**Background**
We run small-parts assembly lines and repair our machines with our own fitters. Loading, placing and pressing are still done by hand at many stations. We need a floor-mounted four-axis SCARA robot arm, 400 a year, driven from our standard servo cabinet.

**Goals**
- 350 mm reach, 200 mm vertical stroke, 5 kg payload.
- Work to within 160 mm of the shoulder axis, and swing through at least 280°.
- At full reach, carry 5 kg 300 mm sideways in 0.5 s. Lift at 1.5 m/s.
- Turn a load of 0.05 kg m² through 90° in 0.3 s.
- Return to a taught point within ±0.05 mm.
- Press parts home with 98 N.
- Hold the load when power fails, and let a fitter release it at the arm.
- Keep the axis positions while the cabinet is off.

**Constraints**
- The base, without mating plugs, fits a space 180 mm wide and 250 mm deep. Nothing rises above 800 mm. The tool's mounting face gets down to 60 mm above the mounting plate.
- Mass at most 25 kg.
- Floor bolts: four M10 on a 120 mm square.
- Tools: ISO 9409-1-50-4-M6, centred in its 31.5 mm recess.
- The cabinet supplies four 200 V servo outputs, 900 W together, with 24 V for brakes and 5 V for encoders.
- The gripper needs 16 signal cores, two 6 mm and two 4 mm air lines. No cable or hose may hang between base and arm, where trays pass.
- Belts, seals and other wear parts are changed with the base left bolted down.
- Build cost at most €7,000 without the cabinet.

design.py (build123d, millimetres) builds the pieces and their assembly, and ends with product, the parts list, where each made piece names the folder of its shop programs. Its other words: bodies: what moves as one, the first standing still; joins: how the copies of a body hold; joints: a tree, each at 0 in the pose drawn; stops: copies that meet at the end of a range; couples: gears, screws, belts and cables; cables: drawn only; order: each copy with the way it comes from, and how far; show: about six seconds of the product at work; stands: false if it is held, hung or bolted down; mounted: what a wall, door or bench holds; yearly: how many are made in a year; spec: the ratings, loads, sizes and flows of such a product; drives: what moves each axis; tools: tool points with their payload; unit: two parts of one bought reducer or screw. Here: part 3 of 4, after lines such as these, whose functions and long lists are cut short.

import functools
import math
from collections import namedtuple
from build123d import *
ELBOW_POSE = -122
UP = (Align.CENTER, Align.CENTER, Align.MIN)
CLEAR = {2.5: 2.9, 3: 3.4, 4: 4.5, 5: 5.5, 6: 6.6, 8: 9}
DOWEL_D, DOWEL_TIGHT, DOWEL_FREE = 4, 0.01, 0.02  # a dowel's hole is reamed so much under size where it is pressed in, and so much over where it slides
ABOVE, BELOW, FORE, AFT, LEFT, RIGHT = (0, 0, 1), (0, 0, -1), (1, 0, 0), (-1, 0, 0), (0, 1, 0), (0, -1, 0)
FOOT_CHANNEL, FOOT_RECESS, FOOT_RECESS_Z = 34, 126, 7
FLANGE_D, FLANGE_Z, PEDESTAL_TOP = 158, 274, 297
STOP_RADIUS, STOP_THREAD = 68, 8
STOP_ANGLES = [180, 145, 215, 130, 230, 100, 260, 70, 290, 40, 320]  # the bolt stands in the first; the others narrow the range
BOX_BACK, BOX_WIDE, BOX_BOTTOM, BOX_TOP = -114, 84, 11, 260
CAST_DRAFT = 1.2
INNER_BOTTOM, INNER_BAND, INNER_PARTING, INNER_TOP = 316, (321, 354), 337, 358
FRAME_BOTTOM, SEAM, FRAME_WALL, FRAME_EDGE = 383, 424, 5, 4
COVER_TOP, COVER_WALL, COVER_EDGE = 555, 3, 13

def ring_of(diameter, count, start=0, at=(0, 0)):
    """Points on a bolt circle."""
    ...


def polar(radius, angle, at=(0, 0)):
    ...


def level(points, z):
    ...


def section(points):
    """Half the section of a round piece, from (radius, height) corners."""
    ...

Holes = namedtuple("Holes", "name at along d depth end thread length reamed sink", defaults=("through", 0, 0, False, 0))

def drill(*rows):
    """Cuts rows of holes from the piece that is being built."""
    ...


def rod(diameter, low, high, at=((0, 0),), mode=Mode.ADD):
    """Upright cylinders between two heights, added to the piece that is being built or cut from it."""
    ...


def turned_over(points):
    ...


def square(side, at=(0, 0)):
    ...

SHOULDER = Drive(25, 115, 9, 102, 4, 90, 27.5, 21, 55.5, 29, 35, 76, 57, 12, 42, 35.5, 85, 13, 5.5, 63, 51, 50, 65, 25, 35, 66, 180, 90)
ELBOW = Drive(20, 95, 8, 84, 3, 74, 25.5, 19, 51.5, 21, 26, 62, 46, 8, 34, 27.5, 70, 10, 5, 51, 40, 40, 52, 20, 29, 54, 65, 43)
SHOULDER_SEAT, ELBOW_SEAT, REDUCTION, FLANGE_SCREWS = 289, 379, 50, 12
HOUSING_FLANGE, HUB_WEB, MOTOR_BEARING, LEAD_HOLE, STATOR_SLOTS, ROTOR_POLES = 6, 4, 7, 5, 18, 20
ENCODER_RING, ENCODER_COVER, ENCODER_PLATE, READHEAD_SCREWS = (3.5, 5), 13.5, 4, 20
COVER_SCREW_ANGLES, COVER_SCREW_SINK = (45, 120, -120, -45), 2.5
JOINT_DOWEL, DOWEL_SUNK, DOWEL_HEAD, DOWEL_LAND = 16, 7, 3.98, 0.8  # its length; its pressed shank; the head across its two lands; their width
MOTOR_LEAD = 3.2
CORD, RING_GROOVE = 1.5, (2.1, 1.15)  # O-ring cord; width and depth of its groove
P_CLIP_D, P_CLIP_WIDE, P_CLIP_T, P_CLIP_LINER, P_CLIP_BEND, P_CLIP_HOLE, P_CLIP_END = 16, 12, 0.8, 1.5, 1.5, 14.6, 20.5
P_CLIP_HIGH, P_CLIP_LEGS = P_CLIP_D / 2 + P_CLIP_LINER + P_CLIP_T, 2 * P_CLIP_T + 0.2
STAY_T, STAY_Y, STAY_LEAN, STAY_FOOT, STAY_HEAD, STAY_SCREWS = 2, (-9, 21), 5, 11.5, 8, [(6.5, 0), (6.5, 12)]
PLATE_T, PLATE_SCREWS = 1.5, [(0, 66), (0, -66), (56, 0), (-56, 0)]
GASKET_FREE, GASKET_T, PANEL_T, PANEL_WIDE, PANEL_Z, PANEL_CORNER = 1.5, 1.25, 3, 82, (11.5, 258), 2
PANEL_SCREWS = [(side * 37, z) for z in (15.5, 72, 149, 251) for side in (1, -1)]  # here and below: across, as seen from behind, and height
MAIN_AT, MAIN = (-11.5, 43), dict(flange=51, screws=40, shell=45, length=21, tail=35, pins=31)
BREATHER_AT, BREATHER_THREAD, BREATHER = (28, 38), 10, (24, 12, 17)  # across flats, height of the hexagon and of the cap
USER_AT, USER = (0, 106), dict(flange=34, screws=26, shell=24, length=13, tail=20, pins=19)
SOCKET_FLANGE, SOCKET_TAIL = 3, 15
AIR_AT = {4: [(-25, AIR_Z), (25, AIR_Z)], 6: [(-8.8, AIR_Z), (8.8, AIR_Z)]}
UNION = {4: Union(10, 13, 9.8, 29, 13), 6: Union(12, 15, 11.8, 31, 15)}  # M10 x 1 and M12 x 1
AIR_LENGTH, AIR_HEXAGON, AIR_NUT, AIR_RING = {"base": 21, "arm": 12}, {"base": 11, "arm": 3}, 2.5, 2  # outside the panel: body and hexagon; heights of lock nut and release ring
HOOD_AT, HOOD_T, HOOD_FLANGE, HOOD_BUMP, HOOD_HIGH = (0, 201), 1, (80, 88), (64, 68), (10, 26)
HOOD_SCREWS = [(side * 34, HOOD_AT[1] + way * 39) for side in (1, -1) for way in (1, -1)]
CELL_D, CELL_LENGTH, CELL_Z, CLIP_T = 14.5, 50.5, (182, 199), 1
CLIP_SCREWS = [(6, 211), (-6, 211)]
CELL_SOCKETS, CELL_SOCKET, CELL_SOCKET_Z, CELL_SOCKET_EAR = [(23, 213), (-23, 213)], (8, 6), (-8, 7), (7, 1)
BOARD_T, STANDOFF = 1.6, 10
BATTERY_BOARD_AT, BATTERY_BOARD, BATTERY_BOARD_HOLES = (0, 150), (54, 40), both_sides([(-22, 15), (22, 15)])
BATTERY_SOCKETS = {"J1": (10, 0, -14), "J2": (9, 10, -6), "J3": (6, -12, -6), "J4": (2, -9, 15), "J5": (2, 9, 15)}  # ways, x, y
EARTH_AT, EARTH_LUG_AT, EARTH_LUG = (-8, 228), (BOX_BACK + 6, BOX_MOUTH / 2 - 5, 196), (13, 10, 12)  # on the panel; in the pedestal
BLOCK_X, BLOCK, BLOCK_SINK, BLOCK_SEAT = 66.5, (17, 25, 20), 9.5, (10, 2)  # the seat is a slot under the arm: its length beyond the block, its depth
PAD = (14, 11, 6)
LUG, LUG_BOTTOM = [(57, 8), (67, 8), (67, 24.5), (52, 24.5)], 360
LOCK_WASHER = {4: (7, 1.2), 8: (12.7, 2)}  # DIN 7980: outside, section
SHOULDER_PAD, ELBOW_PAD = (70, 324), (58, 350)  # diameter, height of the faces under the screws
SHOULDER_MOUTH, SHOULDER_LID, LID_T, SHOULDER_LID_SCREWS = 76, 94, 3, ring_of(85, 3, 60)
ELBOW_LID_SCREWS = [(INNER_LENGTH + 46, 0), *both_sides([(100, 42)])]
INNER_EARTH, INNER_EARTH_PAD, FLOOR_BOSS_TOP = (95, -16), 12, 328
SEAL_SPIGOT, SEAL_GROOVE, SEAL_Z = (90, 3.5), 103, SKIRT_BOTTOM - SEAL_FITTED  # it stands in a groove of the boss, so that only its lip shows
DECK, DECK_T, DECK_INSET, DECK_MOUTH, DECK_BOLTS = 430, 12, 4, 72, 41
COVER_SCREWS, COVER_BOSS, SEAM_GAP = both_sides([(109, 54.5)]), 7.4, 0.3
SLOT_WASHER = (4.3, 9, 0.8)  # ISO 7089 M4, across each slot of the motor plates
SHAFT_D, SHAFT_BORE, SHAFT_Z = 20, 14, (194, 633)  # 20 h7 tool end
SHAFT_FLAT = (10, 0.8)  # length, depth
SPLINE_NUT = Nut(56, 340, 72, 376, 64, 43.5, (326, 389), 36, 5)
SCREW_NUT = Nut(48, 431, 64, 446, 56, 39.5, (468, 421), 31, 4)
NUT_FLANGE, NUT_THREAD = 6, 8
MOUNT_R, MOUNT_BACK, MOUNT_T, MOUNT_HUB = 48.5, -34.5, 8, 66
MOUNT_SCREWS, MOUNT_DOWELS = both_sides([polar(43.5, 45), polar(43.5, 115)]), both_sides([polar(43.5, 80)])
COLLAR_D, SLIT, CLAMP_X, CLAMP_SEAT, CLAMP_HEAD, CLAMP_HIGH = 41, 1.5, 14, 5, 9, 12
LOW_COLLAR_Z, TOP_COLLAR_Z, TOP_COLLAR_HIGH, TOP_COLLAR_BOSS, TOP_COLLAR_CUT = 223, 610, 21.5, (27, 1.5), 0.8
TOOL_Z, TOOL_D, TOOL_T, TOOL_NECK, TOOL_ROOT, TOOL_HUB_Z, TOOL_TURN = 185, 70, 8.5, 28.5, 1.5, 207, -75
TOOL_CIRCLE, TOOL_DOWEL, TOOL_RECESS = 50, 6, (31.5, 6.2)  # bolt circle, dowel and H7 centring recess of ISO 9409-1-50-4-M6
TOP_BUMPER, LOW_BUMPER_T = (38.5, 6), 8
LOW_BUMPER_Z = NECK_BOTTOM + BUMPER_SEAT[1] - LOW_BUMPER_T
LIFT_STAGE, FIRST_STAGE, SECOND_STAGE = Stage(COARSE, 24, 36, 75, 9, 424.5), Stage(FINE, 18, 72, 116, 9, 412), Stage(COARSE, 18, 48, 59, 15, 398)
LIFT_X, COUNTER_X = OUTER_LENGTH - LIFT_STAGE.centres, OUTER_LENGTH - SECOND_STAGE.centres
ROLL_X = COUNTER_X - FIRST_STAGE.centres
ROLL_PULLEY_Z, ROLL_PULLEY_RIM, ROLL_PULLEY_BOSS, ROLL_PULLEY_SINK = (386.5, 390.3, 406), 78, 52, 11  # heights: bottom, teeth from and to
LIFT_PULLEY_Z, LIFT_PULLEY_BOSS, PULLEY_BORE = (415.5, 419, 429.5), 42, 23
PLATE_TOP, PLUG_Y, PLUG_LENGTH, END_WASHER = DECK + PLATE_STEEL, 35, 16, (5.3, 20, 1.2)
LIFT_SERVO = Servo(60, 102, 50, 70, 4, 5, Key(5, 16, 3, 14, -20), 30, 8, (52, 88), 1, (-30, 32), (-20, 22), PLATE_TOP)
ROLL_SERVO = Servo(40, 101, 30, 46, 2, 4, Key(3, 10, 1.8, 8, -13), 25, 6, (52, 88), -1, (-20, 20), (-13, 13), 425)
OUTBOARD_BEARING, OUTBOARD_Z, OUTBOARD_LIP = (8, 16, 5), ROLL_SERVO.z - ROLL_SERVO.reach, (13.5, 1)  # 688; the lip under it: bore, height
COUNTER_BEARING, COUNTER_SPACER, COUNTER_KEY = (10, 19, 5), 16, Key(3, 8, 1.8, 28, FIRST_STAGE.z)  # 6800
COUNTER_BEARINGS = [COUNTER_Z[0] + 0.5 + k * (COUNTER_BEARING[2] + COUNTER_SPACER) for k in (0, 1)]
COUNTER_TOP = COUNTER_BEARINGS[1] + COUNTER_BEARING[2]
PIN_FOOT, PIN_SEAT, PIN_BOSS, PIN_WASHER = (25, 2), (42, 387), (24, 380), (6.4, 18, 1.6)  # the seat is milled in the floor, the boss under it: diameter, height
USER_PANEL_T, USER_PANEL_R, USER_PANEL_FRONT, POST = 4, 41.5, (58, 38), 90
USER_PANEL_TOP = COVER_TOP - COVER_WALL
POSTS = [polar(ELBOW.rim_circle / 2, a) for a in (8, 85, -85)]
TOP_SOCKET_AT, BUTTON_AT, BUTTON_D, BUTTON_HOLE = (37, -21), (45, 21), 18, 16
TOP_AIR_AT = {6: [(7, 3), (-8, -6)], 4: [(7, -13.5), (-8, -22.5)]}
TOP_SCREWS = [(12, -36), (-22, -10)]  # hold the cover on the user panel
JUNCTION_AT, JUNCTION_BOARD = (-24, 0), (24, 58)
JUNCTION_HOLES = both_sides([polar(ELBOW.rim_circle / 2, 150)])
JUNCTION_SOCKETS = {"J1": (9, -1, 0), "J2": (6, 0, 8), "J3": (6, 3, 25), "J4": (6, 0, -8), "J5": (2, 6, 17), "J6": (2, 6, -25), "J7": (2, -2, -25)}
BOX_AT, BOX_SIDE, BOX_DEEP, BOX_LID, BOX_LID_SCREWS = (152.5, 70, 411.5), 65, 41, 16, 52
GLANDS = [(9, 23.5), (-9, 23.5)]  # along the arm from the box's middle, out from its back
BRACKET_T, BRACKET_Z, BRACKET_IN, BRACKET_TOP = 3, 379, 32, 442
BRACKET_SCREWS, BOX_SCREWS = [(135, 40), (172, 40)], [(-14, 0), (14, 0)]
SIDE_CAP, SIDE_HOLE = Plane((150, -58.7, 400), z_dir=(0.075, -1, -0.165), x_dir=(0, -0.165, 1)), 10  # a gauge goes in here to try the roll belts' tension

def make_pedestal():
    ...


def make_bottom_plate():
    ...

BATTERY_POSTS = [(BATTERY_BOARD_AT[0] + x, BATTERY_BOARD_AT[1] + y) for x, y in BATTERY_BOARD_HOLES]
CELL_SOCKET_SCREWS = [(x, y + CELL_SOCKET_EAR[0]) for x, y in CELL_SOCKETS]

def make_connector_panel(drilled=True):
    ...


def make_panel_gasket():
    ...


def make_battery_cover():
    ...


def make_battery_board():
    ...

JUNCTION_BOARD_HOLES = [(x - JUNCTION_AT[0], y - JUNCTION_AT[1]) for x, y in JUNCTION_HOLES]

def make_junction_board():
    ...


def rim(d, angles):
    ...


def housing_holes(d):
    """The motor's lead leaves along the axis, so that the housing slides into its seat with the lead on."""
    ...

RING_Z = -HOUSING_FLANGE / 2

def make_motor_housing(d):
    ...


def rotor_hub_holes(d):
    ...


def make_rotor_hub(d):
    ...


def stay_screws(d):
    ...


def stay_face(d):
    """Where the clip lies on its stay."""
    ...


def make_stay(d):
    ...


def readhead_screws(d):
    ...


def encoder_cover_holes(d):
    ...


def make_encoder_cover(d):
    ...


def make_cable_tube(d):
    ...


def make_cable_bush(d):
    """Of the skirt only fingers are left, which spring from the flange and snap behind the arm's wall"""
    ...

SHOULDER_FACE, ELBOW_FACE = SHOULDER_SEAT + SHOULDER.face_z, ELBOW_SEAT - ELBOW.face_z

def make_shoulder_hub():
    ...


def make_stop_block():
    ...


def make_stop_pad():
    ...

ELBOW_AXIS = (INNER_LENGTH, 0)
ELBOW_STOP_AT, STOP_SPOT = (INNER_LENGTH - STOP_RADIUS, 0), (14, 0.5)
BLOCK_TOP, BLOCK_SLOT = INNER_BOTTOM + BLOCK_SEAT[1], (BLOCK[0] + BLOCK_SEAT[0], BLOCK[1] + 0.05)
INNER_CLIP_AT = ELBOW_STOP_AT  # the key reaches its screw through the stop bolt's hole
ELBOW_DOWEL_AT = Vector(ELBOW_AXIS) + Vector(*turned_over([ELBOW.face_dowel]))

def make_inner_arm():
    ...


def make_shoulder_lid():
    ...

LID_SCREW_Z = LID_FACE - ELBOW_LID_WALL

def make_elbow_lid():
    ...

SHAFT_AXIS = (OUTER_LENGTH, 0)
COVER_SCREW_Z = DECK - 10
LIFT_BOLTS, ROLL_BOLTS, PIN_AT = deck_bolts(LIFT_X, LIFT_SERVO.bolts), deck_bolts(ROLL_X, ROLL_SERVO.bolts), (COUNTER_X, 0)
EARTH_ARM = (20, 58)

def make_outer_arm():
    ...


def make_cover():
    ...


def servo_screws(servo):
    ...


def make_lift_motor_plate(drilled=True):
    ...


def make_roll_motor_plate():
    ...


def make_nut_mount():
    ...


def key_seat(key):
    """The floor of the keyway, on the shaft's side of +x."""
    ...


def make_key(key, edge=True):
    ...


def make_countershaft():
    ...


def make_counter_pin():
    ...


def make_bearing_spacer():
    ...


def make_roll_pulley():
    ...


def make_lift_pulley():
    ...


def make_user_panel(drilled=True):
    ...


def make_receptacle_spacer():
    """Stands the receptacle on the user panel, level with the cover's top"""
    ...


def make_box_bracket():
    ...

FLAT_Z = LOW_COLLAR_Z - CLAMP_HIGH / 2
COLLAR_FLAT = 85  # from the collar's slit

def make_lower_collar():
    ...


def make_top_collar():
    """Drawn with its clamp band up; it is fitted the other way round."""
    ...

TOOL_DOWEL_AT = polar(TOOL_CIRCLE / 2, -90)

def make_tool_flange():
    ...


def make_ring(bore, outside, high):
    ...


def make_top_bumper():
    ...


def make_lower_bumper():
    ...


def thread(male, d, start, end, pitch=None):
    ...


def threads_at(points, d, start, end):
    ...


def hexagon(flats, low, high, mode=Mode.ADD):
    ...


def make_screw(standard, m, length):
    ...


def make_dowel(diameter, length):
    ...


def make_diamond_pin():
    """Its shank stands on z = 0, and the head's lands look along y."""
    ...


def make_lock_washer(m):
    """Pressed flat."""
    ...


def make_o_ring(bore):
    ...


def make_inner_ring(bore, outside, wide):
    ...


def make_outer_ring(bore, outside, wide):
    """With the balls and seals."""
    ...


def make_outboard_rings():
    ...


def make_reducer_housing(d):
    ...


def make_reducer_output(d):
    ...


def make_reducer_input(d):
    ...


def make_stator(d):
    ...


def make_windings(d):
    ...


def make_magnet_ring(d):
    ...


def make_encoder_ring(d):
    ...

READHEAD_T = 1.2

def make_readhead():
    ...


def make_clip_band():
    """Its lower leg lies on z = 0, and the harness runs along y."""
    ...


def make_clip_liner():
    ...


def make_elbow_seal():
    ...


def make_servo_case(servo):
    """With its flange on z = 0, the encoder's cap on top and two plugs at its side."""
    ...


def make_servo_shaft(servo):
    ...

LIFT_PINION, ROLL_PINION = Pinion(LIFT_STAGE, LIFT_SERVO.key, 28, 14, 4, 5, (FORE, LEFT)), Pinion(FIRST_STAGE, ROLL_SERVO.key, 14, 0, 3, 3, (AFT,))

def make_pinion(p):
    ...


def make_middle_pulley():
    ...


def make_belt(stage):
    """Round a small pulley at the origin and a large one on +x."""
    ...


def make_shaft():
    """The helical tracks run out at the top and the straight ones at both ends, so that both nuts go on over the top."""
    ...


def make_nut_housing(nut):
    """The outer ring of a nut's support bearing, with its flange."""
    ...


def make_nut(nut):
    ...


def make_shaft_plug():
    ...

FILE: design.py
def make_receptacle(size):
    """A square-flange round connector; the panel's face is z = 0."""
    bore, floor = size["shell"] - 5, SOCKET_FLANGE + 1
    pins = [(0, 0)] + [p for k in (1, 2) for p in ring_of(bore * k * 0.34, (size["pins"] - 1) * k // 3)]
    with BuildPart() as shell:
        with BuildSketch():
            RectangleRounded(size["flange"], size["flange"], (size["flange"] - size["screws"]) / 2)
        extrude(amount=SOCKET_FLANGE)
        rod(size["shell"], 0, size["length"])
        rod(size["tail"], -SOCKET_TAIL, 0)
        rod(bore, floor, size["length"], mode=Mode.SUBTRACT)
        rod(1.4, floor, size["length"] - 3, pins)
        with Locations((0, bore / 2, floor)):  # key
            Box(2, 2, size["length"] - floor - 1, align=UP)
        rod(CLEAR[3], 0, SOCKET_FLANGE, square(size["screws"]), Mode.SUBTRACT)
    return shell.part


PLUG_Z, PLUG_TOP, PLUG_CLAMP, LEAD_D = SOCKET_FLANGE + 3.5, 41, 8, 4
PLUG_RING, PLUG_SCREW = 14, (4.2, 1.6)  # top of the coupling ring; head of a screw in the back shell
PLUG_SCREWS = [Plane((*polar(11, a), PLUG_RING + 13), z_dir=(*polar(1, a), 0)).location for a in (-25, 20)]


def make_user_plug():
    shell, end = USER["shell"] / 2, USER["length"]
    with BuildPart() as plug:
        revolve(section([(shell, PLUG_Z), (14, PLUG_Z), (14, PLUG_RING), (11, PLUG_RING + 0.5), (11, PLUG_RING + 2.5), (13.2, PLUG_RING + 3), (13.2, PLUG_RING + 5.5), (12.6, PLUG_RING + 6),
                         (12.6, PLUG_TOP - 4), (10.5, PLUG_TOP), (4, PLUG_TOP), (4, PLUG_RING + 5), (0, PLUG_RING + 5), (0, end), (shell, end)]))
        rod(2.4, PLUG_Z, PLUG_RING, ring_of(29, 12), Mode.SUBTRACT)  # grip on the coupling ring
        with Locations(*PLUG_SCREWS):
            Cylinder(PLUG_SCREW[0] / 2 + 0.1, 4, align=UP, mode=Mode.SUBTRACT)
    return plug.part


def make_plug_screw():
    """The head of a screw that holds the back shell's halves together."""
    across, high = PLUG_SCREW
    with BuildPart() as head:
        rod(across, 0, high)
        fillet(head.edges().sort_by(Axis.Z)[-1], high / 2)
        with Locations((0, 0, high)):
            Box(across, 0.6, high, mode=Mode.SUBTRACT)
    return head.part


def make_plug_clamp():
    with BuildPart() as clamp:
        rod(12, PLUG_TOP, PLUG_TOP + PLUG_CLAMP)
        with BuildSketch(Plane.YZ):
            with Locations((0, PLUG_TOP + PLUG_CLAMP / 2)):
                RectangleRounded(23, PLUG_CLAMP, 2.5)
        extrude(amount=3, both=True)
        with Locations(*[Plane((3, y, PLUG_TOP + PLUG_CLAMP / 2), z_dir=FORE).location for y in (-8.5, 8.5)]):
            Cylinder(2.5, 2, align=UP)
        rod(LEAD_D, PLUG_TOP, PLUG_TOP + PLUG_CLAMP, mode=Mode.SUBTRACT)
    return clamp.part


UNION_THREAD = 7.5


def union_tail(tube, place):
    """How far a union's body reaches behind the panel's face."""
    return UNION[tube].long - AIR_LENGTH[place]


def make_air_union(tube, place):
    """The panel's face is z = 0. Each end has a collet, a seal and a stop for its tube."""
    size, top, end = UNION[tube], AIR_LENGTH[place], -union_tail(tube, place)
    with BuildPart() as union:
        rod(size.body, end + 1, top - 1)
        rod(size.thread, -UNION_THREAD, 0)
        hexagon(size.flats, 0, AIR_HEXAGON[place])
        rod(tube * 2 / 3, end, top, mode=Mode.SUBTRACT)
        for mouth, inward in ((top, -1), (end, 1)):
            for diameter, near, far in ((tube, 0, size.grip), (tube + 1.6, 0, 4), (tube + 2.6, 3, 4)):
                rod(diameter, *sorted((mouth + inward * near, mouth + inward * far)), mode=Mode.SUBTRACT)
    return union.part


def make_release_ring(tube):
    with BuildPart() as ring:
        rod(tube + 1.6, -4, 0)
        rod(tube + 2.6, -4, -3)
        rod(UNION[tube].body - 0.6, 0, AIR_RING)
        rod(tube, -4, AIR_RING, mode=Mode.SUBTRACT)
    return ring.part


def make_union_nut(tube):
    with BuildPart() as nut:
        hexagon(UNION[tube].flats, 0, AIR_NUT)
        rod(UNION[tube].thread, 0, AIR_NUT, mode=Mode.SUBTRACT)
    return nut.part


BUTTON_TAIL = 13


def make_button():
    with BuildPart() as button:
        rod(BUTTON_D, 0, COVER_WALL + 0.3)
        chamfer(button.edges().sort_by(Axis.Z)[-1], 0.6)
        rod(BUTTON_HOLE, -BUTTON_TAIL, 0)
        with BuildSketch(Plane.XY.offset(COVER_WALL)):
            Circle(BUTTON_D / 2 - 1.6)
            Circle(BUTTON_D / 2 - 2, mode=Mode.SUBTRACT)
        extrude(amount=1, mode=Mode.SUBTRACT)
    return button.part


def make_button_nut():
    with BuildPart() as nut:
        hexagon(19, 0, 3)
        rod(BUTTON_HOLE, 0, 3, mode=Mode.SUBTRACT)
    return nut.part


NUT = {4: (7, 3.2), 5: (8, 4.7)}  # across flats, height


def make_hexagon_nut(m):
    with BuildPart() as nut:
        hexagon(NUT[m][0], 0, NUT[m][1])
        rod(m, 0, NUT[m][1], mode=Mode.SUBTRACT)
    return nut.part


def make_breather():
    flats, body, top = BREATHER
    with BuildPart() as plug:
        hexagon(flats, 0, body)
        rod(flats + 2, body, body + 2)
        rod(flats, body, top)
        chamfer(plug.edges().sort_by(Axis.Z)[-1], 1)
        rod(BREATHER_THREAD, -PANEL_T, 0)
        rod(5, -PANEL_T, body, mode=Mode.SUBTRACT)
    return plug.part


def make_side_cap():
    with BuildPart() as cap:
        with BuildSketch():
            Circle(8)
            SlotCenterPoint((6, 0), (0, 0), 6)  # pull tab
        extrude(amount=2)
        fillet(cap.edges().group_by(Axis.Z)[-1], 0.8)
        rod(SIDE_HOLE + 0.3, -FRAME_WALL, 0)
    return cap.part


def make_standoff(m, length, stud):
    with BuildPart() as post:
        hexagon(1.5 * m + 1, 0, length)
        rod(m, -stud, 0)
        rod(m, length - 2 * m - 0.5, length, mode=Mode.SUBTRACT)
    return post.part


SOCKET_HIGH = 8


def make_board_socket(ways):
    """A keyed 2 mm header with the lead's plug in it."""
    with BuildPart() as socket:
        Box(2 * ways + 1.9, 4.5, 6, align=UP)
        Box(2 * ways + 0.6, 3.2, SOCKET_HIGH, align=UP)
        with Locations((0, 2.25, 2.5)):
            Box(2 * ways - 2, 1, 4, align=UP, mode=Mode.SUBTRACT)
    return socket.part


def make_cell():
    with BuildPart() as cell:
        rod(CELL_D, -CELL_LENGTH / 2, CELL_LENGTH / 2)
        fillet(cell.edges().filter_by(GeomType.CIRCLE), 0.8)
    return cell.part


CELL_HIGH = CLIP_T + CELL_D / 2


def make_cell_clip():
    """On the panel's outer face; its jaws reach past the cells' middle."""
    with BuildPart() as clip:
        with BuildSketch(Plane.YZ):
            with Locations(*[(z, CELL_HIGH) for z in CELL_Z]):
                Circle(CELL_HIGH - 0.1)
            with Locations(((CELL_Z[0] + CLIP_SCREWS[0][1]) / 2, CLIP_T / 2)):
                Rectangle(CLIP_SCREWS[0][1] - CELL_Z[0] + 8, CLIP_T)
            with Locations(*[(z, CELL_HIGH) for z in CELL_Z]):
                Circle(CELL_D / 2 - 0.02, mode=Mode.SUBTRACT)
            with Locations((CELL_Z[0], CELL_HIGH + 2.8)):
                Rectangle(80, 10, align=(Align.CENTER, Align.MIN), mode=Mode.SUBTRACT)
        extrude(amount=17, both=True)
        rod(CLEAR[3], 0, CLIP_T, CLIP_SCREWS, Mode.SUBTRACT)
    return clip.part


def make_cell_socket():
    """With the cell's angled plug in it; the panel's outer face is z = 0."""
    (wide, high), (back, front), (ear, thick) = CELL_SOCKET, CELL_SOCKET_Z, CELL_SOCKET_EAR
    with BuildPart() as socket:
        with BuildSketch():
            with Locations((0, ear / 2)):
                RectangleRounded(wide + 2, ear + high + 2, 1.5)
        extrude(amount=thick)
        with Locations((0, 0, back)):
            Box(wide, high, 3 - back, align=UP)
            Box(wide - 1.5, high - 1.5, front - back, align=UP)
        rod(CLEAR[3], 0, thick, [(0, ear)], Mode.SUBTRACT)
    return socket.part


TAG_T, TAG_LENGTH = 0.8, 14


def make_earth_tag():
    with BuildPart() as tag:
        rod(8, 0, TAG_T)
        Box(TAG_LENGTH, 3.6, TAG_T, align=(Align.MIN, Align.CENTER, Align.MIN))
        with Locations((TAG_LENGTH, 0, 0)):
            Box(6, 3.6, 3.6, align=(Align.MAX, Align.CENTER, Align.MIN))
        rod(4.3, 0, TAG_T, mode=Mode.SUBTRACT)
    return tag.part


BOX_SKIN, BOX_POSTS = 3, square(BOX_LID_SCREWS)
GLAND_AT = [(-along, BOX_SIDE / 2, out) for along, out in GLANDS]


def box_shell(high):
    """Walls, floor and corner posts of the box or its lid, added to the piece that is being built."""
    with BuildPart() as shell:
        with BuildSketch():
            RectangleRounded(BOX_SIDE, BOX_SIDE, 5)
        extrude(amount=high)
        chamfer(shell.edges().group_by(Axis.Z)[0], 0.8)
        chamfer(shell.edges().group_by(Axis.Z)[-1], 0.4)
        with BuildSketch(Plane.XY.offset(BOX_SKIN)):
            Rectangle(BOX_SIDE - 2 * BOX_SKIN, BOX_SIDE - 2 * BOX_SKIN)
            with Locations(*square(BOX_SIDE - 2 * BOX_SKIN)):
                RectangleRounded(17, 17, 5, mode=Mode.SUBTRACT)
        extrude(amount=high, mode=Mode.SUBTRACT)
    add(shell.part)


def make_junction_box():
    with BuildPart() as box:
        box_shell(BOX_DEEP)
        with Locations((0, -14, BOX_SKIN)):  # terminal strip
            Box(38, 14, 14, align=UP)
        for side in (1, -1):  # knock-out frames
            with BuildSketch(Plane.YZ.offset(side * BOX_SIDE / 2), Plane.XZ.offset(side * BOX_SIDE / 2)):
                with Locations((0, BOX_DEEP / 2)):
                    RectangleRounded(44, 30, 1.5)
                    RectangleRounded(42, 28, 0.8, mode=Mode.SUBTRACT)
            extrude(amount=0.7, both=True, mode=Mode.SUBTRACT)
        rod(3, BOX_DEEP - 10, BOX_DEEP, BOX_POSTS, Mode.SUBTRACT)
        rod(CLEAR[4], 0, BOX_SKIN, BOX_SCREWS, Mode.SUBTRACT)
        drill(Holes("glands", GLAND_AT, RIGHT, 12, BOX_SKIN))
    return box.part


def make_junction_lid():
    with BuildPart() as lid:
        box_shell(BOX_LID)
        rod(9.5, 0, 0.5, BOX_POSTS, Mode.SUBTRACT)
        rod(6.5, 0, 6, BOX_POSTS, Mode.SUBTRACT)
        drill(Holes("for a sealing wire", [(-BOX_SIDE / 2, -BOX_LID_SCREWS / 2, 3)], FORE, 1.5, BOX_SKIN + 1))
        rod(CLEAR[3], 0, BOX_LID, BOX_POSTS, Mode.SUBTRACT)
    return lid.part


GLAND_HIGH = 19


def make_gland():
    with BuildPart() as gland:
        revolve(section([(LEAD_D / 2, -7), (6, -7), (6, 6), (8.5, 6), (8.5, 14.5), (7.2, 17.6), (4.5, GLAND_HIGH), (LEAD_D / 2, GLAND_HIGH)]))
        rod(3.4, 8, GLAND_HIGH, ring_of(18.6, 10), Mode.SUBTRACT)  # flutes of the dome nut
        hexagon(14.5, 0, 4.5)
        rod(LEAD_D, -7, GLAND_HIGH, mode=Mode.SUBTRACT)
    return gland.part


# Where things stand

WORLD, FLIP = Location(), Rot(180, 0, 0)
OUTER = Pos(*ELBOW_AXIS) * Rot(0, 0, ELBOW_POSE)
ON_SHAFT = OUTER * Pos(*SHAFT_AXIS)
SHAFT_AT = Pos(ON_SHAFT.position)
LOW_COLLAR, TOOL = SHAFT_AT * Pos(0, 0, LOW_COLLAR_Z) * Rot(0, 0, TOOL_TURN + 180 - COLLAR_FLAT), SHAFT_AT * Rot(0, 0, TOOL_TURN)
TOP_COLLAR = SHAFT_AT * Pos(0, 0, TOP_COLLAR_Z + TOP_COLLAR_HIGH) * Rot(0, 0, -160) * FLIP
J1, J2 = Pos(0, 0, SHOULDER_SEAT), OUTER * Pos(0, 0, ELBOW_SEAT) * FLIP
PANEL = Plane((BOX_BACK - GASKET_T, 0, 0), x_dir=RIGHT, z_dir=AFT).location
OUTSIDE = PANEL * Pos(0, 0, PANEL_T)
BATTERY_BOARD_PLACE = Plane((BOX_BACK - GASKET_T + STANDOFF, *BATTERY_BOARD_AT), x_dir=LEFT, z_dir=FORE).location
ENCODER_TOP = ELBOW_SEAT - ELBOW.cover_z
JUNCTION_BOARD_PLACE = OUTER * Pos(*JUNCTION_AT, ENCODER_TOP + STANDOFF)
LIFT_MOTOR, ROLL_MOTOR, COUNTER = (OUTER * Pos(x, 0, 0) for x in (LIFT_X, ROLL_X, COUNTER_X))
ROLL_ROTOR = ROLL_MOTOR * Rot(0, 0, 180)  # its set screw looks out of the window, between the belt's strands
JUNCTION_BOX = OUTER * Plane(BOX_AT, x_dir=AFT, z_dir=LEFT).location
TOP_FACE = OUTER * Pos(0, 0, USER_PANEL_TOP)
TOP_SOCKET = OUTER * Pos(*TOP_SOCKET_AT, COVER_TOP)

AIR_PANELS = {"base": (OUTSIDE, AIR_AT, PANEL_T), "arm": (TOP_FACE, TOP_AIR_AT, USER_PANEL_T)}  # outer face, ports, thickness
BLOCK_Z, ELBOW_STOP_Z = BLOCK_TOP - BLOCK[2], INNER_TOP - STOP_SPOT[1]
SHOULDER_STAY, ELBOW_STAY = (place * Pos(0, 0, d.cover_z) * FLIP for d, place in ((SHOULDER, J1), (ELBOW, J2)))
CLIP_FACES = [SHOULDER_STAY * stay_face(SHOULDER), ELBOW_STAY * stay_face(ELBOW), Pos(*INNER_CLIP_AT, FLOOR_BOSS_TOP) * Rot(0, 0, -90) * Pos(-P_CLIP_HOLE, 0)]
JOINT_DOWELS = [*[place * Pos(*d.flange_dowel, -HOUSING_FLANGE - DOWEL_SUNK) * Rot(0, 0, 180 / FLANGE_SCREWS) for d, place in ((SHOULDER, J1), (ELBOW, J2))],
                Pos(*SHOULDER.face_dowel, INNER_BOTTOM + DOWEL_SUNK) * Rot(0, 0, 180 / SHOULDER.face_screws) * FLIP, Pos(ELBOW_DOWEL_AT) * Pos(0, 0, ELBOW_PAD[1]) * Rot(0, 0, -180 / ELBOW.face_screws),
                ON_SHAFT * Pos(*MOUNT_DOWELS[1], DECK - DOWEL_SUNK) * Rot(0, 0, 90)]
BASE_TAG, ARM_TAG = PANEL * Pos(*EARTH_AT) * FLIP, OUTER * Pos(*EARTH_ARM, DECK)
PEDESTAL_TAG, INNER_TAG = Plane(EARTH_LUG_AT, x_dir=RIGHT, z_dir=AFT).location, Pos(*INNER_EARTH, ELBOW_PAD[1]) * Rot(0, 0, 180) * FLIP
EARTH_TAGS, SOCKET_WORDS = (BASE_TAG, ARM_TAG, PEDESTAL_TAG, INNER_TAG), {2: "Two", 6: "Six", 9: "Nine", 10: "Ten"}
BOARD_SOCKETS = {ways: [(board, ref, place * Pos(x, y, BOARD_T)) for board, place, sockets in (("Battery", BATTERY_BOARD_PLACE, BATTERY_SOCKETS), ("Junction", JUNCTION_BOARD_PLACE, JUNCTION_SOCKETS))
                        for ref, (n, x, y) in sockets.items() if n == ways] for ways in SOCKET_WORDS}

Screws = namedtuple("Screws", "standard m length body place at head")  # head: the way it points, in place's axes
CAP, DOME, SUNK, GRUB = "ISO4762", "ISO7380", "ISO10642", "ISO4026"


def drive_screws(name, d, place, body):
    return {f"{name} flange screw": Screws(CAP, d.screw, 4 * d.screw + 4, body, place, level(ring_of(d.circle, FLANGE_SCREWS), d.head_z), ABOVE),
            f"{name} rotor screw": Screws(CAP, 3, 8, f"{name.lower()} rotor", place, rotor_hub_holes(d)[0].at, BELOW),
            f"{name} readhead screw": Screws(CAP, 2.5, 5, body, place, level(readhead_screws(d), d.cover_z + ENCODER_PLATE + READHEAD_T), ABOVE),
            f"{name} encoder cover screw": Screws(CAP, 3, 16, body, place, level(rim(d, COVER_SCREW_ANGLES), d.cover_z + COVER_SCREW_SINK), BELOW),
            f"{name} stay screw": Screws(CAP, 3, 6, body, place, level(turned_over(stay_screws(d)), d.cover_z - STAY_T), BELOW)}


def clip_screw(body, place):
    return Screws(CAP, 5, 10, body, place, [(P_CLIP_HOLE, 0, P_CLIP_LEGS)], ABOVE)


def earth_screw(length, body, place):
    return Screws(CAP, 4, length, body, place, [(0, 0, TAG_T + LOCK_WASHER[4][1])], ABOVE)


def clamp_screw(place, top):
    return Screws(CAP, 5, 16, "shaft", place, [(CLAMP_X, -CLAMP_SEAT, top - CLAMP_HIGH / 2)], RIGHT)


def set_screws(name, p, place):
    names = (f"{name} set screw", f"{name} second set screw")
    return {screw: Screws(GRUB, p.thread, p.screw, f"{name.lower()} rotor", place, [tuple(Vector(way) * (p.bears_at(way) + p.screw) + Vector(0, 0, p.stage.z + p.screw_z))], way)
            for screw, way in zip(names, p.ways)}


# Every screw in a drive or an arm is set with medium thread locker; the earth screws bear on bare metal, and have lock washers instead.
SCREWS = {
    **drive_screws("Shoulder", SHOULDER, J1, "base"), **drive_screws("Elbow", ELBOW, J2, "outer arm"),
    "Bottom plate screw": Screws(DOME, 4, 8, "base", WORLD, level(PLATE_SCREWS, FOOT_RECESS_Z - PLATE_T), BELOW),
    "Panel screw": Screws(CAP, 4, 12, "base", OUTSIDE, level(PANEL_SCREWS, 0), ABOVE),
    "Receptacle screw": Screws(CAP, 3, 6, "base", OUTSIDE, level(square(MAIN["screws"], MAIN_AT) + square(USER["screws"], USER_AT), SOCKET_FLANGE), ABOVE),
    "Battery cover screw": Screws(CAP, 3, 4, "base", OUTSIDE, level(HOOD_SCREWS, HOOD_T), ABOVE),
    "Cell clip screw": Screws(DOME, 3, 4, "base", OUTSIDE, level(CLIP_SCREWS, CLIP_T), ABOVE),
    "Cell socket screw": Screws(DOME, 3, 4, "base", OUTSIDE, level(CELL_SOCKET_SCREWS, CELL_SOCKET_EAR[1]), ABOVE),
    "Battery board screw": Screws(DOME, 3, 6, "base", BATTERY_BOARD_PLACE, level(BATTERY_BOARD_HOLES, BOARD_T), ABOVE),
    "Base earth screw": earth_screw(6, "base", BASE_TAG), "Pedestal earth screw": earth_screw(8, "base", PEDESTAL_TAG),
    "Inner arm earth screw": earth_screw(8, "inner arm", INNER_TAG), "Arm earth screw": earth_screw(10, "outer arm", ARM_TAG),
    "Base clip screw": clip_screw("base", CLIP_FACES[0]), "Outer arm clip screw": clip_screw("outer arm", CLIP_FACES[1]), "Inner arm clip screw": clip_screw("inner arm", CLIP_FACES[2]),
    "Shoulder stop bolt": Screws(CAP, STOP_THREAD, 16, "base", WORLD, level([polar(STOP_RADIUS, STOP_ANGLES[0])], PEDESTAL_TOP), ABOVE),
    "Shoulder output screw": Screws(CAP, 4, 20, "inner arm", WORLD, level(ring_of(SHOULDER.face_circle, SHOULDER.face_screws), SHOULDER_PAD[1]), ABOVE),
    "Elbow output screw": Screws(CAP, 4, 16, "inner arm", WORLD, level(ring_of(ELBOW.face_circle, ELBOW.face_screws, 0, ELBOW_AXIS), ELBOW_PAD[1]), BELOW),
    "Stop block screw": Screws(CAP, STOP_THREAD, 20, "inner arm", WORLD, [(BLOCK_X, 0, BLOCK_Z + BLOCK_SINK)], BELOW),
    "Elbow stop bolt": Screws(CAP, STOP_THREAD, 12, "inner arm", WORLD, level([ELBOW_STOP_AT], ELBOW_STOP_Z + LOCK_WASHER[STOP_THREAD][1]), ABOVE),
    "Shoulder lid screw": Screws(DOME, 3, 8, "inner arm", WORLD, level(SHOULDER_LID_SCREWS, INNER_TOP), ABOVE),
    "Elbow lid screw": Screws(DOME, 3, 8, "inner arm", WORLD, level(ELBOW_LID_SCREWS, LID_SCREW_Z), BELOW),
    "Spline nut screw": Screws(CAP, 4, 12, "outer arm", ON_SHAFT, level(ring_of(SPLINE_NUT.circle, 6, 30), SPLINE_NUT.flange_z + NUT_FLANGE), ABOVE),
    "Screw nut screw": Screws(CAP, 4, 12, "outer arm", ON_SHAFT, level(ring_of(SCREW_NUT.circle, 6, 30), SCREW_NUT.flange_z + NUT_FLANGE), ABOVE),
    "Nut mount screw": Screws(CAP, 4, 16, "outer arm", ON_SHAFT, level(MOUNT_SCREWS, DECK + MOUNT_T), ABOVE),
    "Roll pulley screw": Screws(CAP, 5, 12, "spline nut", ON_SHAFT, level(ring_of(SPLINE_NUT.pulley_circle, 6), ROLL_PULLEY_Z[2] - ROLL_PULLEY_SINK), ABOVE),
    "Lift pulley screw": Screws(CAP, 4, 12, "screw nut", ON_SHAFT, level(ring_of(SCREW_NUT.pulley_circle, 6), LIFT_PULLEY_Z[0]), BELOW),
    "Lift motor screw": Screws(CAP, 5, 12, "outer arm", LIFT_MOTOR, level(servo_screws(LIFT_SERVO), LIFT_SERVO.z + LIFT_SERVO.flange), ABOVE),
    "Roll motor screw": Screws(CAP, 4, 12, "outer arm", ROLL_MOTOR, level(servo_screws(ROLL_SERVO), ROLL_SERVO.z + ROLL_SERVO.flange), ABOVE),
    "Motor plate screw": Screws(CAP, 4, 12, "outer arm", OUTER, level(LIFT_BOLTS + ROLL_BOLTS, PLATE_TOP + SLOT_WASHER[2]), ABOVE),
    "Countershaft screw": Screws(CAP, 4, 8, "outer arm", COUNTER, [(0, 0, COUNTER_TOP + 1)], ABOVE),
    "Pin screw": Screws(CAP, 6, 16, "outer arm", COUNTER, [(0, 0, PIN_BOSS[1] - PIN_WASHER[2])], BELOW),
    "Lift motor end screw": Screws(CAP, 5, 10, "lift rotor", LIFT_MOTOR, [(0, 0, LIFT_SERVO.z - LIFT_SERVO.reach - END_WASHER[2])], BELOW),
    **set_screws("Lift", LIFT_PINION, LIFT_MOTOR), **set_screws("Roll", ROLL_PINION, ROLL_ROTOR),
    "Junction board screw": Screws(DOME, 3, 6, "outer arm", JUNCTION_BOARD_PLACE, level(JUNCTION_BOARD_HOLES, BOARD_T), ABOVE),
    "User panel screw": Screws(SUNK, 4, 10, "outer arm", OUTER, level(POSTS, USER_PANEL_TOP - 0.12), ABOVE),
    "Top receptacle screw": Screws(CAP, 3, 10, "outer arm", TOP_SOCKET, level(square(USER["screws"]), SOCKET_FLANGE), ABOVE),
    "Cover screw": Screws(CAP, 3, 16, "outer arm", OUTER, level(COVER_SCREWS, COVER_SCREW_Z), BELOW),
    "Cover top screw": Screws(DOME, 3, 8, "outer arm", OUTER, level(TOP_SCREWS, COVER_TOP), ABOVE),
    "Bracket screw": Screws(DOME, 4, 10, "outer arm", OUTER, level(BRACKET_SCREWS, BRACKET_Z), BELOW),
    "Junction box screw": Screws(DOME, 4, 10, "outer arm", JUNCTION_BOX, level(BOX_SCREWS, BOX_SKIN), ABOVE),
    "Junction lid screw": Screws(CAP, 3, 16, "outer arm", JUNCTION_BOX, level(BOX_POSTS, BOX_DEEP + BOX_LID - 6), ABOVE),
    "Lower collar screw": clamp_screw(LOW_COLLAR, CLAMP_HIGH), "Top collar screw": clamp_screw(TOP_COLLAR, TOP_COLLAR_HIGH), "Tool flange screw": clamp_screw(TOOL, LOW_COLLAR_Z),
    "Tool flange set screw": Screws(GRUB, 5, 10, "shaft", TOOL, [(SHAFT_FLAT[1] - SHAFT_D / 2 - 10, 0, FLAT_Z)], AFT),
    "Lower collar set screw": Screws(GRUB, 5, 10, "shaft", LOW_COLLAR * Rot(0, 0, COLLAR_FLAT), [(SHAFT_D / 2 - SHAFT_FLAT[1] + 10, 0, CLAMP_HIGH / 2)], FORE),
}


def fitted(name):
    s = SCREWS[name]
    return [s.place * Plane(point, z_dir=s.head).location * make_screw(s.standard, s.m, s.length) for point in s.at]


def spread(place, points, piece):
    return [place * Pos(*point) * piece for point in points]


def air_unions(place, tube):
    face, ports, _ = AIR_PANELS[place]
    return spread(face, level(ports[tube], 0), make_air_union(tube, place))


def release_rings(place, tube):
    """The outer ones, then the inner ones."""
    (face, ports, _), ring = AIR_PANELS[place], make_release_ring(tube)
    return [face * Pos(*at) * end * ring for end in (Pos(0, 0, AIR_LENGTH[place]), Pos(0, 0, -union_tail(tube, place)) * FLIP) for at in ports[tube]]


def union_nuts(tube):
    nut = make_union_nut(tube)
    return [copy for face, ports, thick in AIR_PANELS.values() for copy in spread(face, level(ports[tube], -thick - AIR_NUT), nut)]


def motor_bearing(d):
    return d.bearing_bore, d.bearing_d, MOTOR_BEARING


if __name__ == "__main__":
    pad, readhead, tag, dowel = make_stop_pad(), make_readhead(), make_earth_tag(), make_diamond_pin()
    counter_bearings = [(0, 0, z) for z in COUNTER_BEARINGS]
    assembly = Compound(children=[
        WORLD * make_pedestal(),  # Pedestal-1
        Pos(0, 0, FOOT_RECESS_Z - PLATE_T) * make_bottom_plate(),  # Bottom plate-1
        PANEL * Pos(0, 0, -(GASKET_T + GASKET_FREE) / 2) * make_panel_gasket(),  # Panel gasket-1
        PANEL * make_connector_panel(),  # Connector panel-1
        OUTSIDE * Pos(*MAIN_AT) * make_receptacle(MAIN),  # Main receptacle-1
        OUTSIDE * Pos(*USER_AT) * make_receptacle(USER),  # Base user receptacle-1
        *air_unions("base", 4),  # Base air union 4 mm
        *release_rings("base", 4),  # Base release ring 4 mm
        *air_unions("base", 6),  # Base air union 6 mm
        *release_rings("base", 6),  # Base release ring 6 mm
        *air_unions("arm", 4),  # Arm air union 4 mm
        *release_rings("arm", 4),  # Arm release ring 4 mm
        *air_unions("arm", 6),  # Arm air union 6 mm
        *release_rings("arm", 6),  # Arm release ring 6 mm
        *union_nuts(4),  # Bulkhead lock nut 4 mm
        *union_nuts(6),  # Bulkhead lock nut 6 mm
        OUTSIDE * Pos(*HOOD_AT) * make_battery_cover(),  # Battery cover-1
        OUTSIDE * make_cell_clip(),  # Cell clip-1
        *[OUTSIDE * Pos(0, z, CELL_HIGH) * Rot(0, 90, 0) * make_cell() for z in CELL_Z],  # Backup cell
        *spread(OUTSIDE, level(CELL_SOCKETS, 0), make_cell_socket()),  # Cell socket
        OUTSIDE * Pos(*BREATHER_AT) * make_breather(),  # Breather-1
        *[PANEL * Pos(*point) * FLIP * make_standoff(3, STANDOFF, PANEL_T) for point in BATTERY_POSTS],  # Battery board standoff
        BATTERY_BOARD_PLACE * make_battery_board(),  # Battery board-1
        *[place * make_board_socket(2) for *_, place in BOARD_SOCKETS[2]],  # Two-way socket
        *[place * make_board_socket(6) for *_, place in BOARD_SOCKETS[6]],  # Six-way socket
        *[place * make_board_socket(9) for *_, place in BOARD_SOCKETS[9]],  # Nine-way socket
        *[place * make_board_socket(10) for *_, place in BOARD_SOCKETS[10]],  # Ten-way socket
        *[place * tag for place in EARTH_TAGS],  # Earth tag
        *[place * Pos(0, 0, TAG_T) * make_lock_washer(4) for place in EARTH_TAGS],  # Earth lock washer
        J1 * make_reducer_housing(SHOULDER),  # Shoulder reducer housing-1
        J1 * make_reducer_input(SHOULDER),  # Shoulder reducer input-1
        J1 * make_motor_housing(SHOULDER),  # Shoulder motor housing-1
        J1 * make_stator(SHOULDER),  # Shoulder stator-1
        J1 * make_windings(SHOULDER),  # Shoulder windings-1
        J1 * make_magnet_ring(SHOULDER),  # Shoulder magnet ring-1
        J1 * make_rotor_hub(SHOULDER),  # Shoulder rotor hub-1
        J1 * make_encoder_cover(SHOULDER),  # Shoulder encoder cover-1
        J1 * make_cable_tube(SHOULDER),  # Shoulder cable tube-1
        J1 * Pos(0, 0, SHOULDER.bearing_z) * make_inner_ring(*motor_bearing(SHOULDER)),  # Shoulder bearing inner ring-1
        J1 * Pos(0, 0, SHOULDER.bearing_z) * make_outer_ring(*motor_bearing(SHOULDER)),  # Shoulder bearing outer ring-1
        J1 * Pos(0, 0, SHOULDER.bearing_z - ENCODER_RING[1]) * make_encoder_ring(SHOULDER),  # Shoulder encoder ring-1
        J1 * Pos(0, 0, RING_Z) * make_o_ring(SHOULDER.body - 0.35),  # Shoulder housing O-ring-1
        J2 * make_reducer_housing(ELBOW),  # Elbow reducer housing-1
        J2 * make_reducer_input(ELBOW),  # Elbow reducer input-1
        J2 * make_motor_housing(ELBOW),  # Elbow motor housing-1
        J2 * make_stator(ELBOW),  # Elbow stator-1
        J2 * make_windings(ELBOW),  # Elbow windings-1
        J2 * make_magnet_ring(ELBOW),  # Elbow magnet ring-1
        J2 * make_rotor_hub(ELBOW),  # Elbow rotor hub-1
        J2 * make_encoder_cover(ELBOW),  # Elbow encoder cover-1
        J2 * make_cable_tube(ELBOW),  # Elbow cable tube-1
        J2 * Pos(0, 0, ELBOW.bearing_z) * make_inner_ring(*motor_bearing(ELBOW)),  # Elbow bearing inner ring-1
        J2 * Pos(0, 0, ELBOW.bearing_z) * make_outer_ring(*motor_bearing(ELBOW)),  # Elbow bearing outer ring-1
        J2 * Pos(0, 0, ELBOW.bearing_z - ENCODER_RING[1]) * make_encoder_ring(ELBOW),  # Elbow encoder ring-1
        J2 * Pos(0, 0, RING_Z) * make_o_ring(ELBOW.body - 0.35),  # Elbow housing O-ring-1
        J1 * make_reducer_output(SHOULDER),  # Shoulder reducer output-1
        Pos(*ELBOW_AXIS, ELBOW_SEAT) * FLIP * make_reducer_output(ELBOW),  # Elbow reducer output-1
        Pos(0, 0, SHOULDER_FACE + RING_GROOVE[1] / 2) * make_o_ring(SHOULDER.face_ring),  # Shoulder face O-ring-1
        Pos(*ELBOW_AXIS, ELBOW_FACE - RING_GROOVE[1] / 2) * make_o_ring(ELBOW.face_ring),  # Elbow face O-ring-1
        *[place * Pos(0, -d.track_r, d.cover_z + ENCODER_PLATE) * readhead for d, place in ((SHOULDER, J1), (ELBOW, J2))],  # Encoder readhead
        *[place * dowel for place in JOINT_DOWELS],  # Joint dowel
        SHOULDER_STAY * make_stay(SHOULDER),  # Shoulder harness stay-1
        ELBOW_STAY * make_stay(ELBOW),  # Elbow harness stay-1
        *[place * make_clip_band() for place in CLIP_FACES],  # P-clip band
        *[place * make_clip_liner() for place in CLIP_FACES],  # P-clip liner
        *[place * Pos(P_CLIP_HOLE, 0, -STAY_T) * FLIP * make_hexagon_nut(5) for place in CLIP_FACES[:2]],  # Clip nut
        *[place * Pos(*d.lead_at, d.cover_z) * make_ring(MOTOR_LEAD, LEAD_HOLE + 0.25, ENCODER_PLATE) for d, place in ((SHOULDER, J1), (ELBOW, J2))],  # Lead sleeve
        WORLD * make_shoulder_hub(),  # Shoulder hub-1
        WORLD * make_inner_arm(),  # Inner arm-1
        Pos(0, 0, SHOULDER_PAD[1]) * make_cable_bush(SHOULDER),  # Shoulder cable bush-1
        Pos(*ELBOW_AXIS, ELBOW_PAD[1]) * FLIP * make_cable_bush(ELBOW),  # Cable bush-1
        Pos(*ELBOW_STOP_AT, ELBOW_STOP_Z) * make_lock_washer(STOP_THREAD),  # Stop bolt washer-1
        Pos(BLOCK_X, 0, BLOCK_Z) * make_stop_block(),  # Stop block-1
        *[Pos(BLOCK_X - 1.3, side * BLOCK[1] / 2, BLOCK_Z + PAD[1] / 2 + 0.3) * Rot(-90 * side, 0, 0) * pad for side in (1, -1)],  # Stop pad
        *[OUTER * Pos(LUG[3][0] + PAD[0] / 2, side * LUG[3][1], LUG_BOTTOM) * Rot(-CAST_DRAFT * side, 0, 0) * Pos(0, 0, PAD[1] / 2 + 0.3) * Rot(-90 * side, 0, 0) * pad for side in (1, -1)],  # Stop pad
        Pos(0, 0, INNER_TOP - LID_T) * make_shoulder_lid(),  # Shoulder lid-1
        WORLD * make_elbow_lid(),  # Elbow lid-1
        Pos(*ELBOW_AXIS, SEAL_Z) * make_elbow_seal(),  # Elbow seal-1
        OUTER * make_outer_arm(),  # Outer arm-1
        OUTER * SIDE_CAP.location * make_side_cap(),  # Side cap-1
        OUTER * make_cover(),  # Cover-1
        *spread(OUTER, level(COVER_SCREWS, DECK), make_ring(3, 4, 6)),  # Cover insert
        ON_SHAFT * make_nut_housing(SPLINE_NUT),  # Spline nut housing-1
        ON_SHAFT * make_nut(SPLINE_NUT),  # Spline nut-1
        ON_SHAFT * make_roll_pulley(),  # Roll pulley-1
        ON_SHAFT * make_nut_mount(),  # Nut mount-1
        ON_SHAFT * Pos(*MOUNT_DOWELS[0], DECK - 8) * make_dowel(DOWEL_D, 14),  # Mount dowel-1
        ON_SHAFT * make_nut_housing(SCREW_NUT),  # Screw nut housing-1
        ON_SHAFT * make_nut(SCREW_NUT),  # Screw nut-1
        ON_SHAFT * make_lift_pulley(),  # Lift pulley-1
        LIFT_MOTOR * Pos(0, 0, DECK) * make_lift_motor_plate(),  # Lift motor plate-1
        LIFT_MOTOR * Pos(0, 0, LIFT_SERVO.z) * make_servo_case(LIFT_SERVO),  # Lift motor-1
        LIFT_MOTOR * Pos(0, 0, LIFT_SERVO.z) * make_servo_shaft(LIFT_SERVO),  # Lift motor shaft-1
        LIFT_MOTOR * Pos(0, 0, LIFT_SERVO.z) * key_seat(LIFT_SERVO.key) * make_key(LIFT_SERVO.key),  # Lift key-1
        LIFT_MOTOR * Pos(0, 0, LIFT_STAGE.z) * make_pinion(LIFT_PINION),  # Lift motor pulley-1
        LIFT_MOTOR * Pos(0, 0, LIFT_SERVO.z - LIFT_SERVO.reach) * FLIP * make_ring(*END_WASHER),  # Lift motor end washer-1
        LIFT_MOTOR * Pos(0, 0, LIFT_STAGE.z) * make_belt(LIFT_STAGE),  # Lift belt-1
        ROLL_MOTOR * make_roll_motor_plate(),  # Roll motor plate-1
        ROLL_MOTOR * Pos(0, 0, OUTBOARD_Z) * make_outboard_rings()[0],  # Outboard bearing inner ring-1
        ROLL_MOTOR * Pos(0, 0, OUTBOARD_Z) * make_outboard_rings()[1],  # Outboard bearing outer ring-1
        ROLL_MOTOR * Pos(0, 0, ROLL_SERVO.z) * make_servo_case(ROLL_SERVO),  # Roll motor-1
        ROLL_ROTOR * Pos(0, 0, ROLL_SERVO.z) * make_servo_shaft(ROLL_SERVO),  # Roll motor shaft-1
        ROLL_ROTOR * Pos(0, 0, ROLL_SERVO.z) * key_seat(ROLL_SERVO.key) * make_key(ROLL_SERVO.key),  # Roll key-1
        ROLL_ROTOR * Pos(0, 0, FIRST_STAGE.z) * make_pinion(ROLL_PINION),  # Roll motor pulley-1
        ROLL_MOTOR * Pos(0, 0, FIRST_STAGE.z) * make_belt(FIRST_STAGE),  # First roll belt-1
        *spread(OUTER, level(LIFT_BOLTS + ROLL_BOLTS, PLATE_TOP), make_ring(*SLOT_WASHER)),  # Motor plate washer
        COUNTER * make_counter_pin(),  # Countershaft pin-1
        COUNTER * Pos(0, 0, PIN_BOSS[1]) * FLIP * make_ring(*PIN_WASHER),  # Pin washer-1
        COUNTER * make_countershaft(),  # Countershaft-1
        *spread(COUNTER, counter_bearings, make_inner_ring(*COUNTER_BEARING)),  # Counter bearing inner ring
        *spread(COUNTER, counter_bearings, make_outer_ring(*COUNTER_BEARING)),  # Counter bearing outer ring
        COUNTER * Pos(0, 0, COUNTER_BEARINGS[0] + COUNTER_BEARING[2]) * make_bearing_spacer(),  # Bearing spacer-1
        COUNTER * key_seat(COUNTER_KEY) * make_key(COUNTER_KEY),  # Middle key-1
        COUNTER * Pos(0, 0, COUNTER_TOP) * make_ring(4.3, 12, 1),  # Countershaft washer-1
        COUNTER * Pos(0, 0, FIRST_STAGE.z) * make_middle_pulley(),  # Middle pulley-1
        COUNTER * Pos(0, 0, SECOND_STAGE.z) * make_belt(SECOND_STAGE),  # Second roll belt-1
        *spread(OUTER, level(JUNCTION_HOLES, ENCODER_TOP), make_standoff(3, STANDOFF, 6)),  # Junction board standoff
        JUNCTION_BOARD_PLACE * make_junction_board(),  # Junction board-1
        *spread(OUTER, level(POSTS, ENCODER_TOP), make_standoff(4, POST, 6)),  # Panel post
        OUTER * Pos(0, 0, USER_PANEL_TOP - USER_PANEL_T) * make_user_panel(),  # User panel-1
        OUTER * Pos(*BUTTON_AT, USER_PANEL_TOP) * make_button(),  # Brake release button-1
        OUTER * Pos(*BUTTON_AT, USER_PANEL_TOP - USER_PANEL_T - 3) * make_button_nut(),  # Button nut-1
        TOP_FACE * Pos(*TOP_SOCKET_AT) * make_receptacle_spacer(),  # Receptacle spacer-1
        TOP_SOCKET * make_receptacle(USER),  # Arm user receptacle-1
        TOP_SOCKET * make_user_plug(),  # User plug-1
        TOP_SOCKET * Rot(0, 0, 25) * make_plug_clamp(),  # User plug clamp-1
        *[TOP_SOCKET * place * make_plug_screw() for place in PLUG_SCREWS],  # User plug screw
        OUTER * make_box_bracket(),  # Box bracket-1
        JUNCTION_BOX * make_junction_box(),  # Junction box-1
        *spread(JUNCTION_BOX, level(BOX_SCREWS, -BRACKET_T - NUT[4][1]), make_hexagon_nut(4)),  # Junction box nut
        JUNCTION_BOX * Pos(0, 0, BOX_DEEP + BOX_LID) * FLIP * make_junction_lid(),  # Junction box lid-1
        *[JUNCTION_BOX * Pos(*point) * Rot(-90, 0, 0) * make_gland() for point in GLAND_AT],  # Cable gland
        ON_SHAFT * Pos(0, 0, LOW_BUMPER_Z) * make_lower_bumper(),  # Lower bumper-1
        SHAFT_AT * make_shaft(),  # Shaft-1
        SHAFT_AT * Pos(0, 0, TOP_COLLAR_Z - TOP_BUMPER[1]) * make_top_bumper(),  # Top bumper-1
        TOP_COLLAR * make_top_collar(),  # Top collar-1
        SHAFT_AT * Pos(0, 0, SHAFT_Z[1]) * make_shaft_plug(),  # Shaft plug-1
        LOW_COLLAR * make_lower_collar(),  # Lower collar-1
        TOOL * make_tool_flange(),  # Tool flange-1

        TOOL * Pos(*TOOL_DOWEL_AT, TOOL_Z + TOOL_T - 16) * make_dowel(TOOL_DOWEL, 16),  # Tool dowel-1
        *fitted("Shoulder flange screw"),  # Shoulder flange screw
        *fitted("Shoulder rotor screw"),  # Shoulder rotor screw
        *fitted("Shoulder readhead screw"),  # Shoulder readhead screw
        *fitted("Shoulder encoder cover screw"),  # Shoulder encoder cover screw
        *fitted("Elbow flange screw"),  # Elbow flange screw
        *fitted("Elbow rotor screw"),  # Elbow rotor screw
        *fitted("Elbow readhead screw"),  # Elbow readhead screw
        *fitted("Elbow encoder cover screw"),  # Elbow encoder cover screw
        *fitted("Shoulder stay screw"),  # Shoulder stay screw
        *fitted("Elbow stay screw"),  # Elbow stay screw
        *fitted("Base clip screw"),  # Base clip screw
        *fitted("Outer arm clip screw"),  # Outer arm clip screw
        *fitted("Inner arm clip screw"),  # Inner arm clip screw
        *fitted("Bottom plate screw"),  # Bottom plate screw
        *fitted("Panel screw"),  # Panel screw
        *fitted("Receptacle screw"),  # Receptacle screw
        *fitted("Battery cover screw"),  # Battery cover screw
        *fitted("Cell clip screw"),  # Cell clip screw
        *fitted("Cell socket screw"),  # Cell socket screw
        *fitted("Battery board screw"),  # Battery board screw
        *fitted("Base earth screw"),  # Base earth screw
        *fitted("Pedestal earth screw"),  # Pedestal earth screw
        *fitted("Inner arm earth screw"),  # Inner arm earth screw
        *fitted("Shoulder stop bolt"),  # Shoulder stop bolt
        *fitted("Shoulder output screw"),  # Shoulder output screw
        *fitted("Elbow output screw"),  # Elbow output screw
        *fitted("Stop block screw"),  # Stop block screw
        *fitted("Elbow stop bolt"),  # Elbow stop bolt
        *fitted("Shoulder lid screw"),  # Shoulder lid screw
        *fitted("Elbow lid screw"),  # Elbow lid screw
        *fitted("Spline nut screw"),  # Spline nut screw
        *fitted("Screw nut screw"),  # Screw nut screw
        *fitted("Nut mount screw"),  # Nut mount screw
        *fitted("Roll pulley screw"),  # Roll pulley screw
        *fitted("Lift pulley screw"),  # Lift pulley screw
        *fitted("Lift motor screw"),  # Lift motor screw
        *fitted("Roll motor screw"),  # Roll motor screw
        *fitted("Motor plate screw"),  # Motor plate screw
        *fitted("Pin screw"),  # Pin screw
        *fitted("Lift motor end screw"),  # Lift motor end screw
        *fitted("Countershaft screw"),  # Countershaft screw
        *fitted("Lift set screw"),  # Lift set screw
        *fitted("Roll set screw"),  # Roll set screw
        *fitted("Lift second set screw"),  # Lift second set screw
        *fitted("Junction board screw"),  # Junction board screw
        *fitted("Arm earth screw"),  # Arm earth screw
        *fitted("User panel screw"),  # User panel screw
        *fitted("Top receptacle screw"),  # Top receptacle screw
        *fitted("Cover screw"),  # Cover screw
        *fitted("Cover top screw"),  # Cover top screw
        *fitted("Bracket screw"),  # Bracket screw
        *fitted("Junction box screw"),  # Junction box screw
        *fitted("Junction lid screw"),  # Junction lid screw
        *fitted("Lower collar screw"),  # Lower collar screw
        *fitted("Lower collar set screw"),  # Lower collar set screw
        *fitted("Top collar screw"),  # Top collar screw
        *fitted("Tool flange screw"),  # Tool flange screw
        *fitted("Tool flange set screw"),  # Tool flange set screw
    ])


def copies(name, count):
    return [f"{name}-{k + 1}" for k in range(count)]


def one(*names):
    return [f"{name}-1" for name in names]


def spot(place, point):
    return [round(v, 2) for v in (place * Pos(*point)).position]


def heading(place, way):
    return [round(v, 4) for v in ((place * Pos(*way)).position - place.position).normalized()]


def made(name, material, finish, *rows):
    listed = [thread(False, row.thread, p, Vector(p) + Vector(row.along) * row.length) for row in rows if row.thread for p in row.at]
    return {name: {"folder": name.lower().replace(" ", "_"), "material": material, "finish": finish, **({"threads": listed} if listed else {})}}


def bought(name, what, material, finish, grams, threads=(), **more):
    return {name: {"bought": what, "material": material, "finish": finish, "grams": grams, **({"threads": list(threads)} if threads else {}), **more}}


CAST, ALLOY, SHEET = "aluminium A356", "aluminium 6061-T6", "steel DC01"
BLUE, WHITE, CREAM = "#27398c paint", "#e4e7e2 paint", "#ecebd9 plastic"
SCREW_SPLINE = "ball screw spline 20 x 40, hollow, with two rotary nuts"
LIFT_UNIT = "AC servomotor 200 V 200 W, 0.64 N m, 6000 rpm, 60 square, keyed shaft, absolute encoder, 24 V spring brake 1.3 N m"
ROLL_UNIT = "AC servomotor 200 V 100 W, 0.32 N m, 6000 rpm, 40 square, keyed shaft, absolute encoder, 24 V spring brake 0.32 N m"
P_CLIP_UNIT = f"P-clip {P_CLIP_D} mm, band {P_CLIP_WIDE} wide, rubber-lined steel, M5"
PLUG_UNIT = "round plug, 19 ways, with back shell and cable clamp"


def drive_pieces(name, d, torque, motor, grams):
    reducer = f"strain wave reducer, hollow unit {d.size}, {REDUCTION} to 1, {torque} N m, bore {d.bore}, sunk flange screws, dowel holes"
    motor = f"frameless servo motor {d.stator_d} x {d.stack}, bore {d.rotor_bore}, 200 V, {motor}, 6500 rpm"
    bearing = f"ball bearing 68{d.bearing_bore // 5:02d}-2Z, {d.bearing_bore} x {d.bearing_d} x {MOTOR_BEARING}"
    return {**bought(f"{name} reducer housing", reducer, "alloy steel", "bright steel", grams[0]),
            **bought(f"{name} reducer output", reducer, "bearing steel", "bright steel", grams[1], threads_at(ring_of(d.face_circle, d.face_screws), 4, d.face_z, d.face_z - 8)),
            **bought(f"{name} reducer input", reducer, "alloy steel", "bright steel", grams[2], threads_at(ring_of(d.input_circle, 6), 3, d.input_z, d.input_z + 5)),
            **bought(f"{name} stator", motor, "laminated silicon steel", "steel", grams[3]),
            **bought(f"{name} windings", motor, "copper, potted", "copper", grams[4]),
            **bought(f"{name} magnet ring", motor, "steel ring with neodymium magnets", "nickel", grams[5]),
            **bought(f"{name} bearing inner ring", bearing, "bearing steel", "bright steel", grams[6]),
            **bought(f"{name} bearing outer ring", bearing, "bearing steel", "bright steel", 2 * grams[6]),
            **bought(f"{name} encoder ring", f"magnetic code ring, bore {d.bearing_bore}", "stainless steel", "black steel", grams[6] + 3),
            f"{name} housing O-ring": {"bought": f"ORING {d.body}x{CORD}"}, f"{name} face O-ring": {"bought": f"ORING {d.face_ring}x{CORD}"},
            **made(f"{name} motor housing", ALLOY, "aluminium", *housing_holes(d)), **made(f"{name} rotor hub", "steel C45", "blackened steel"),
            **made(f"{name} encoder cover", ALLOY, "aluminium", *encoder_cover_holes(d)), **made(f"{name} cable tube", "stainless steel 304", "stainless steel"),
            **made(f"{name} harness stay", SHEET, "zinc steel")}
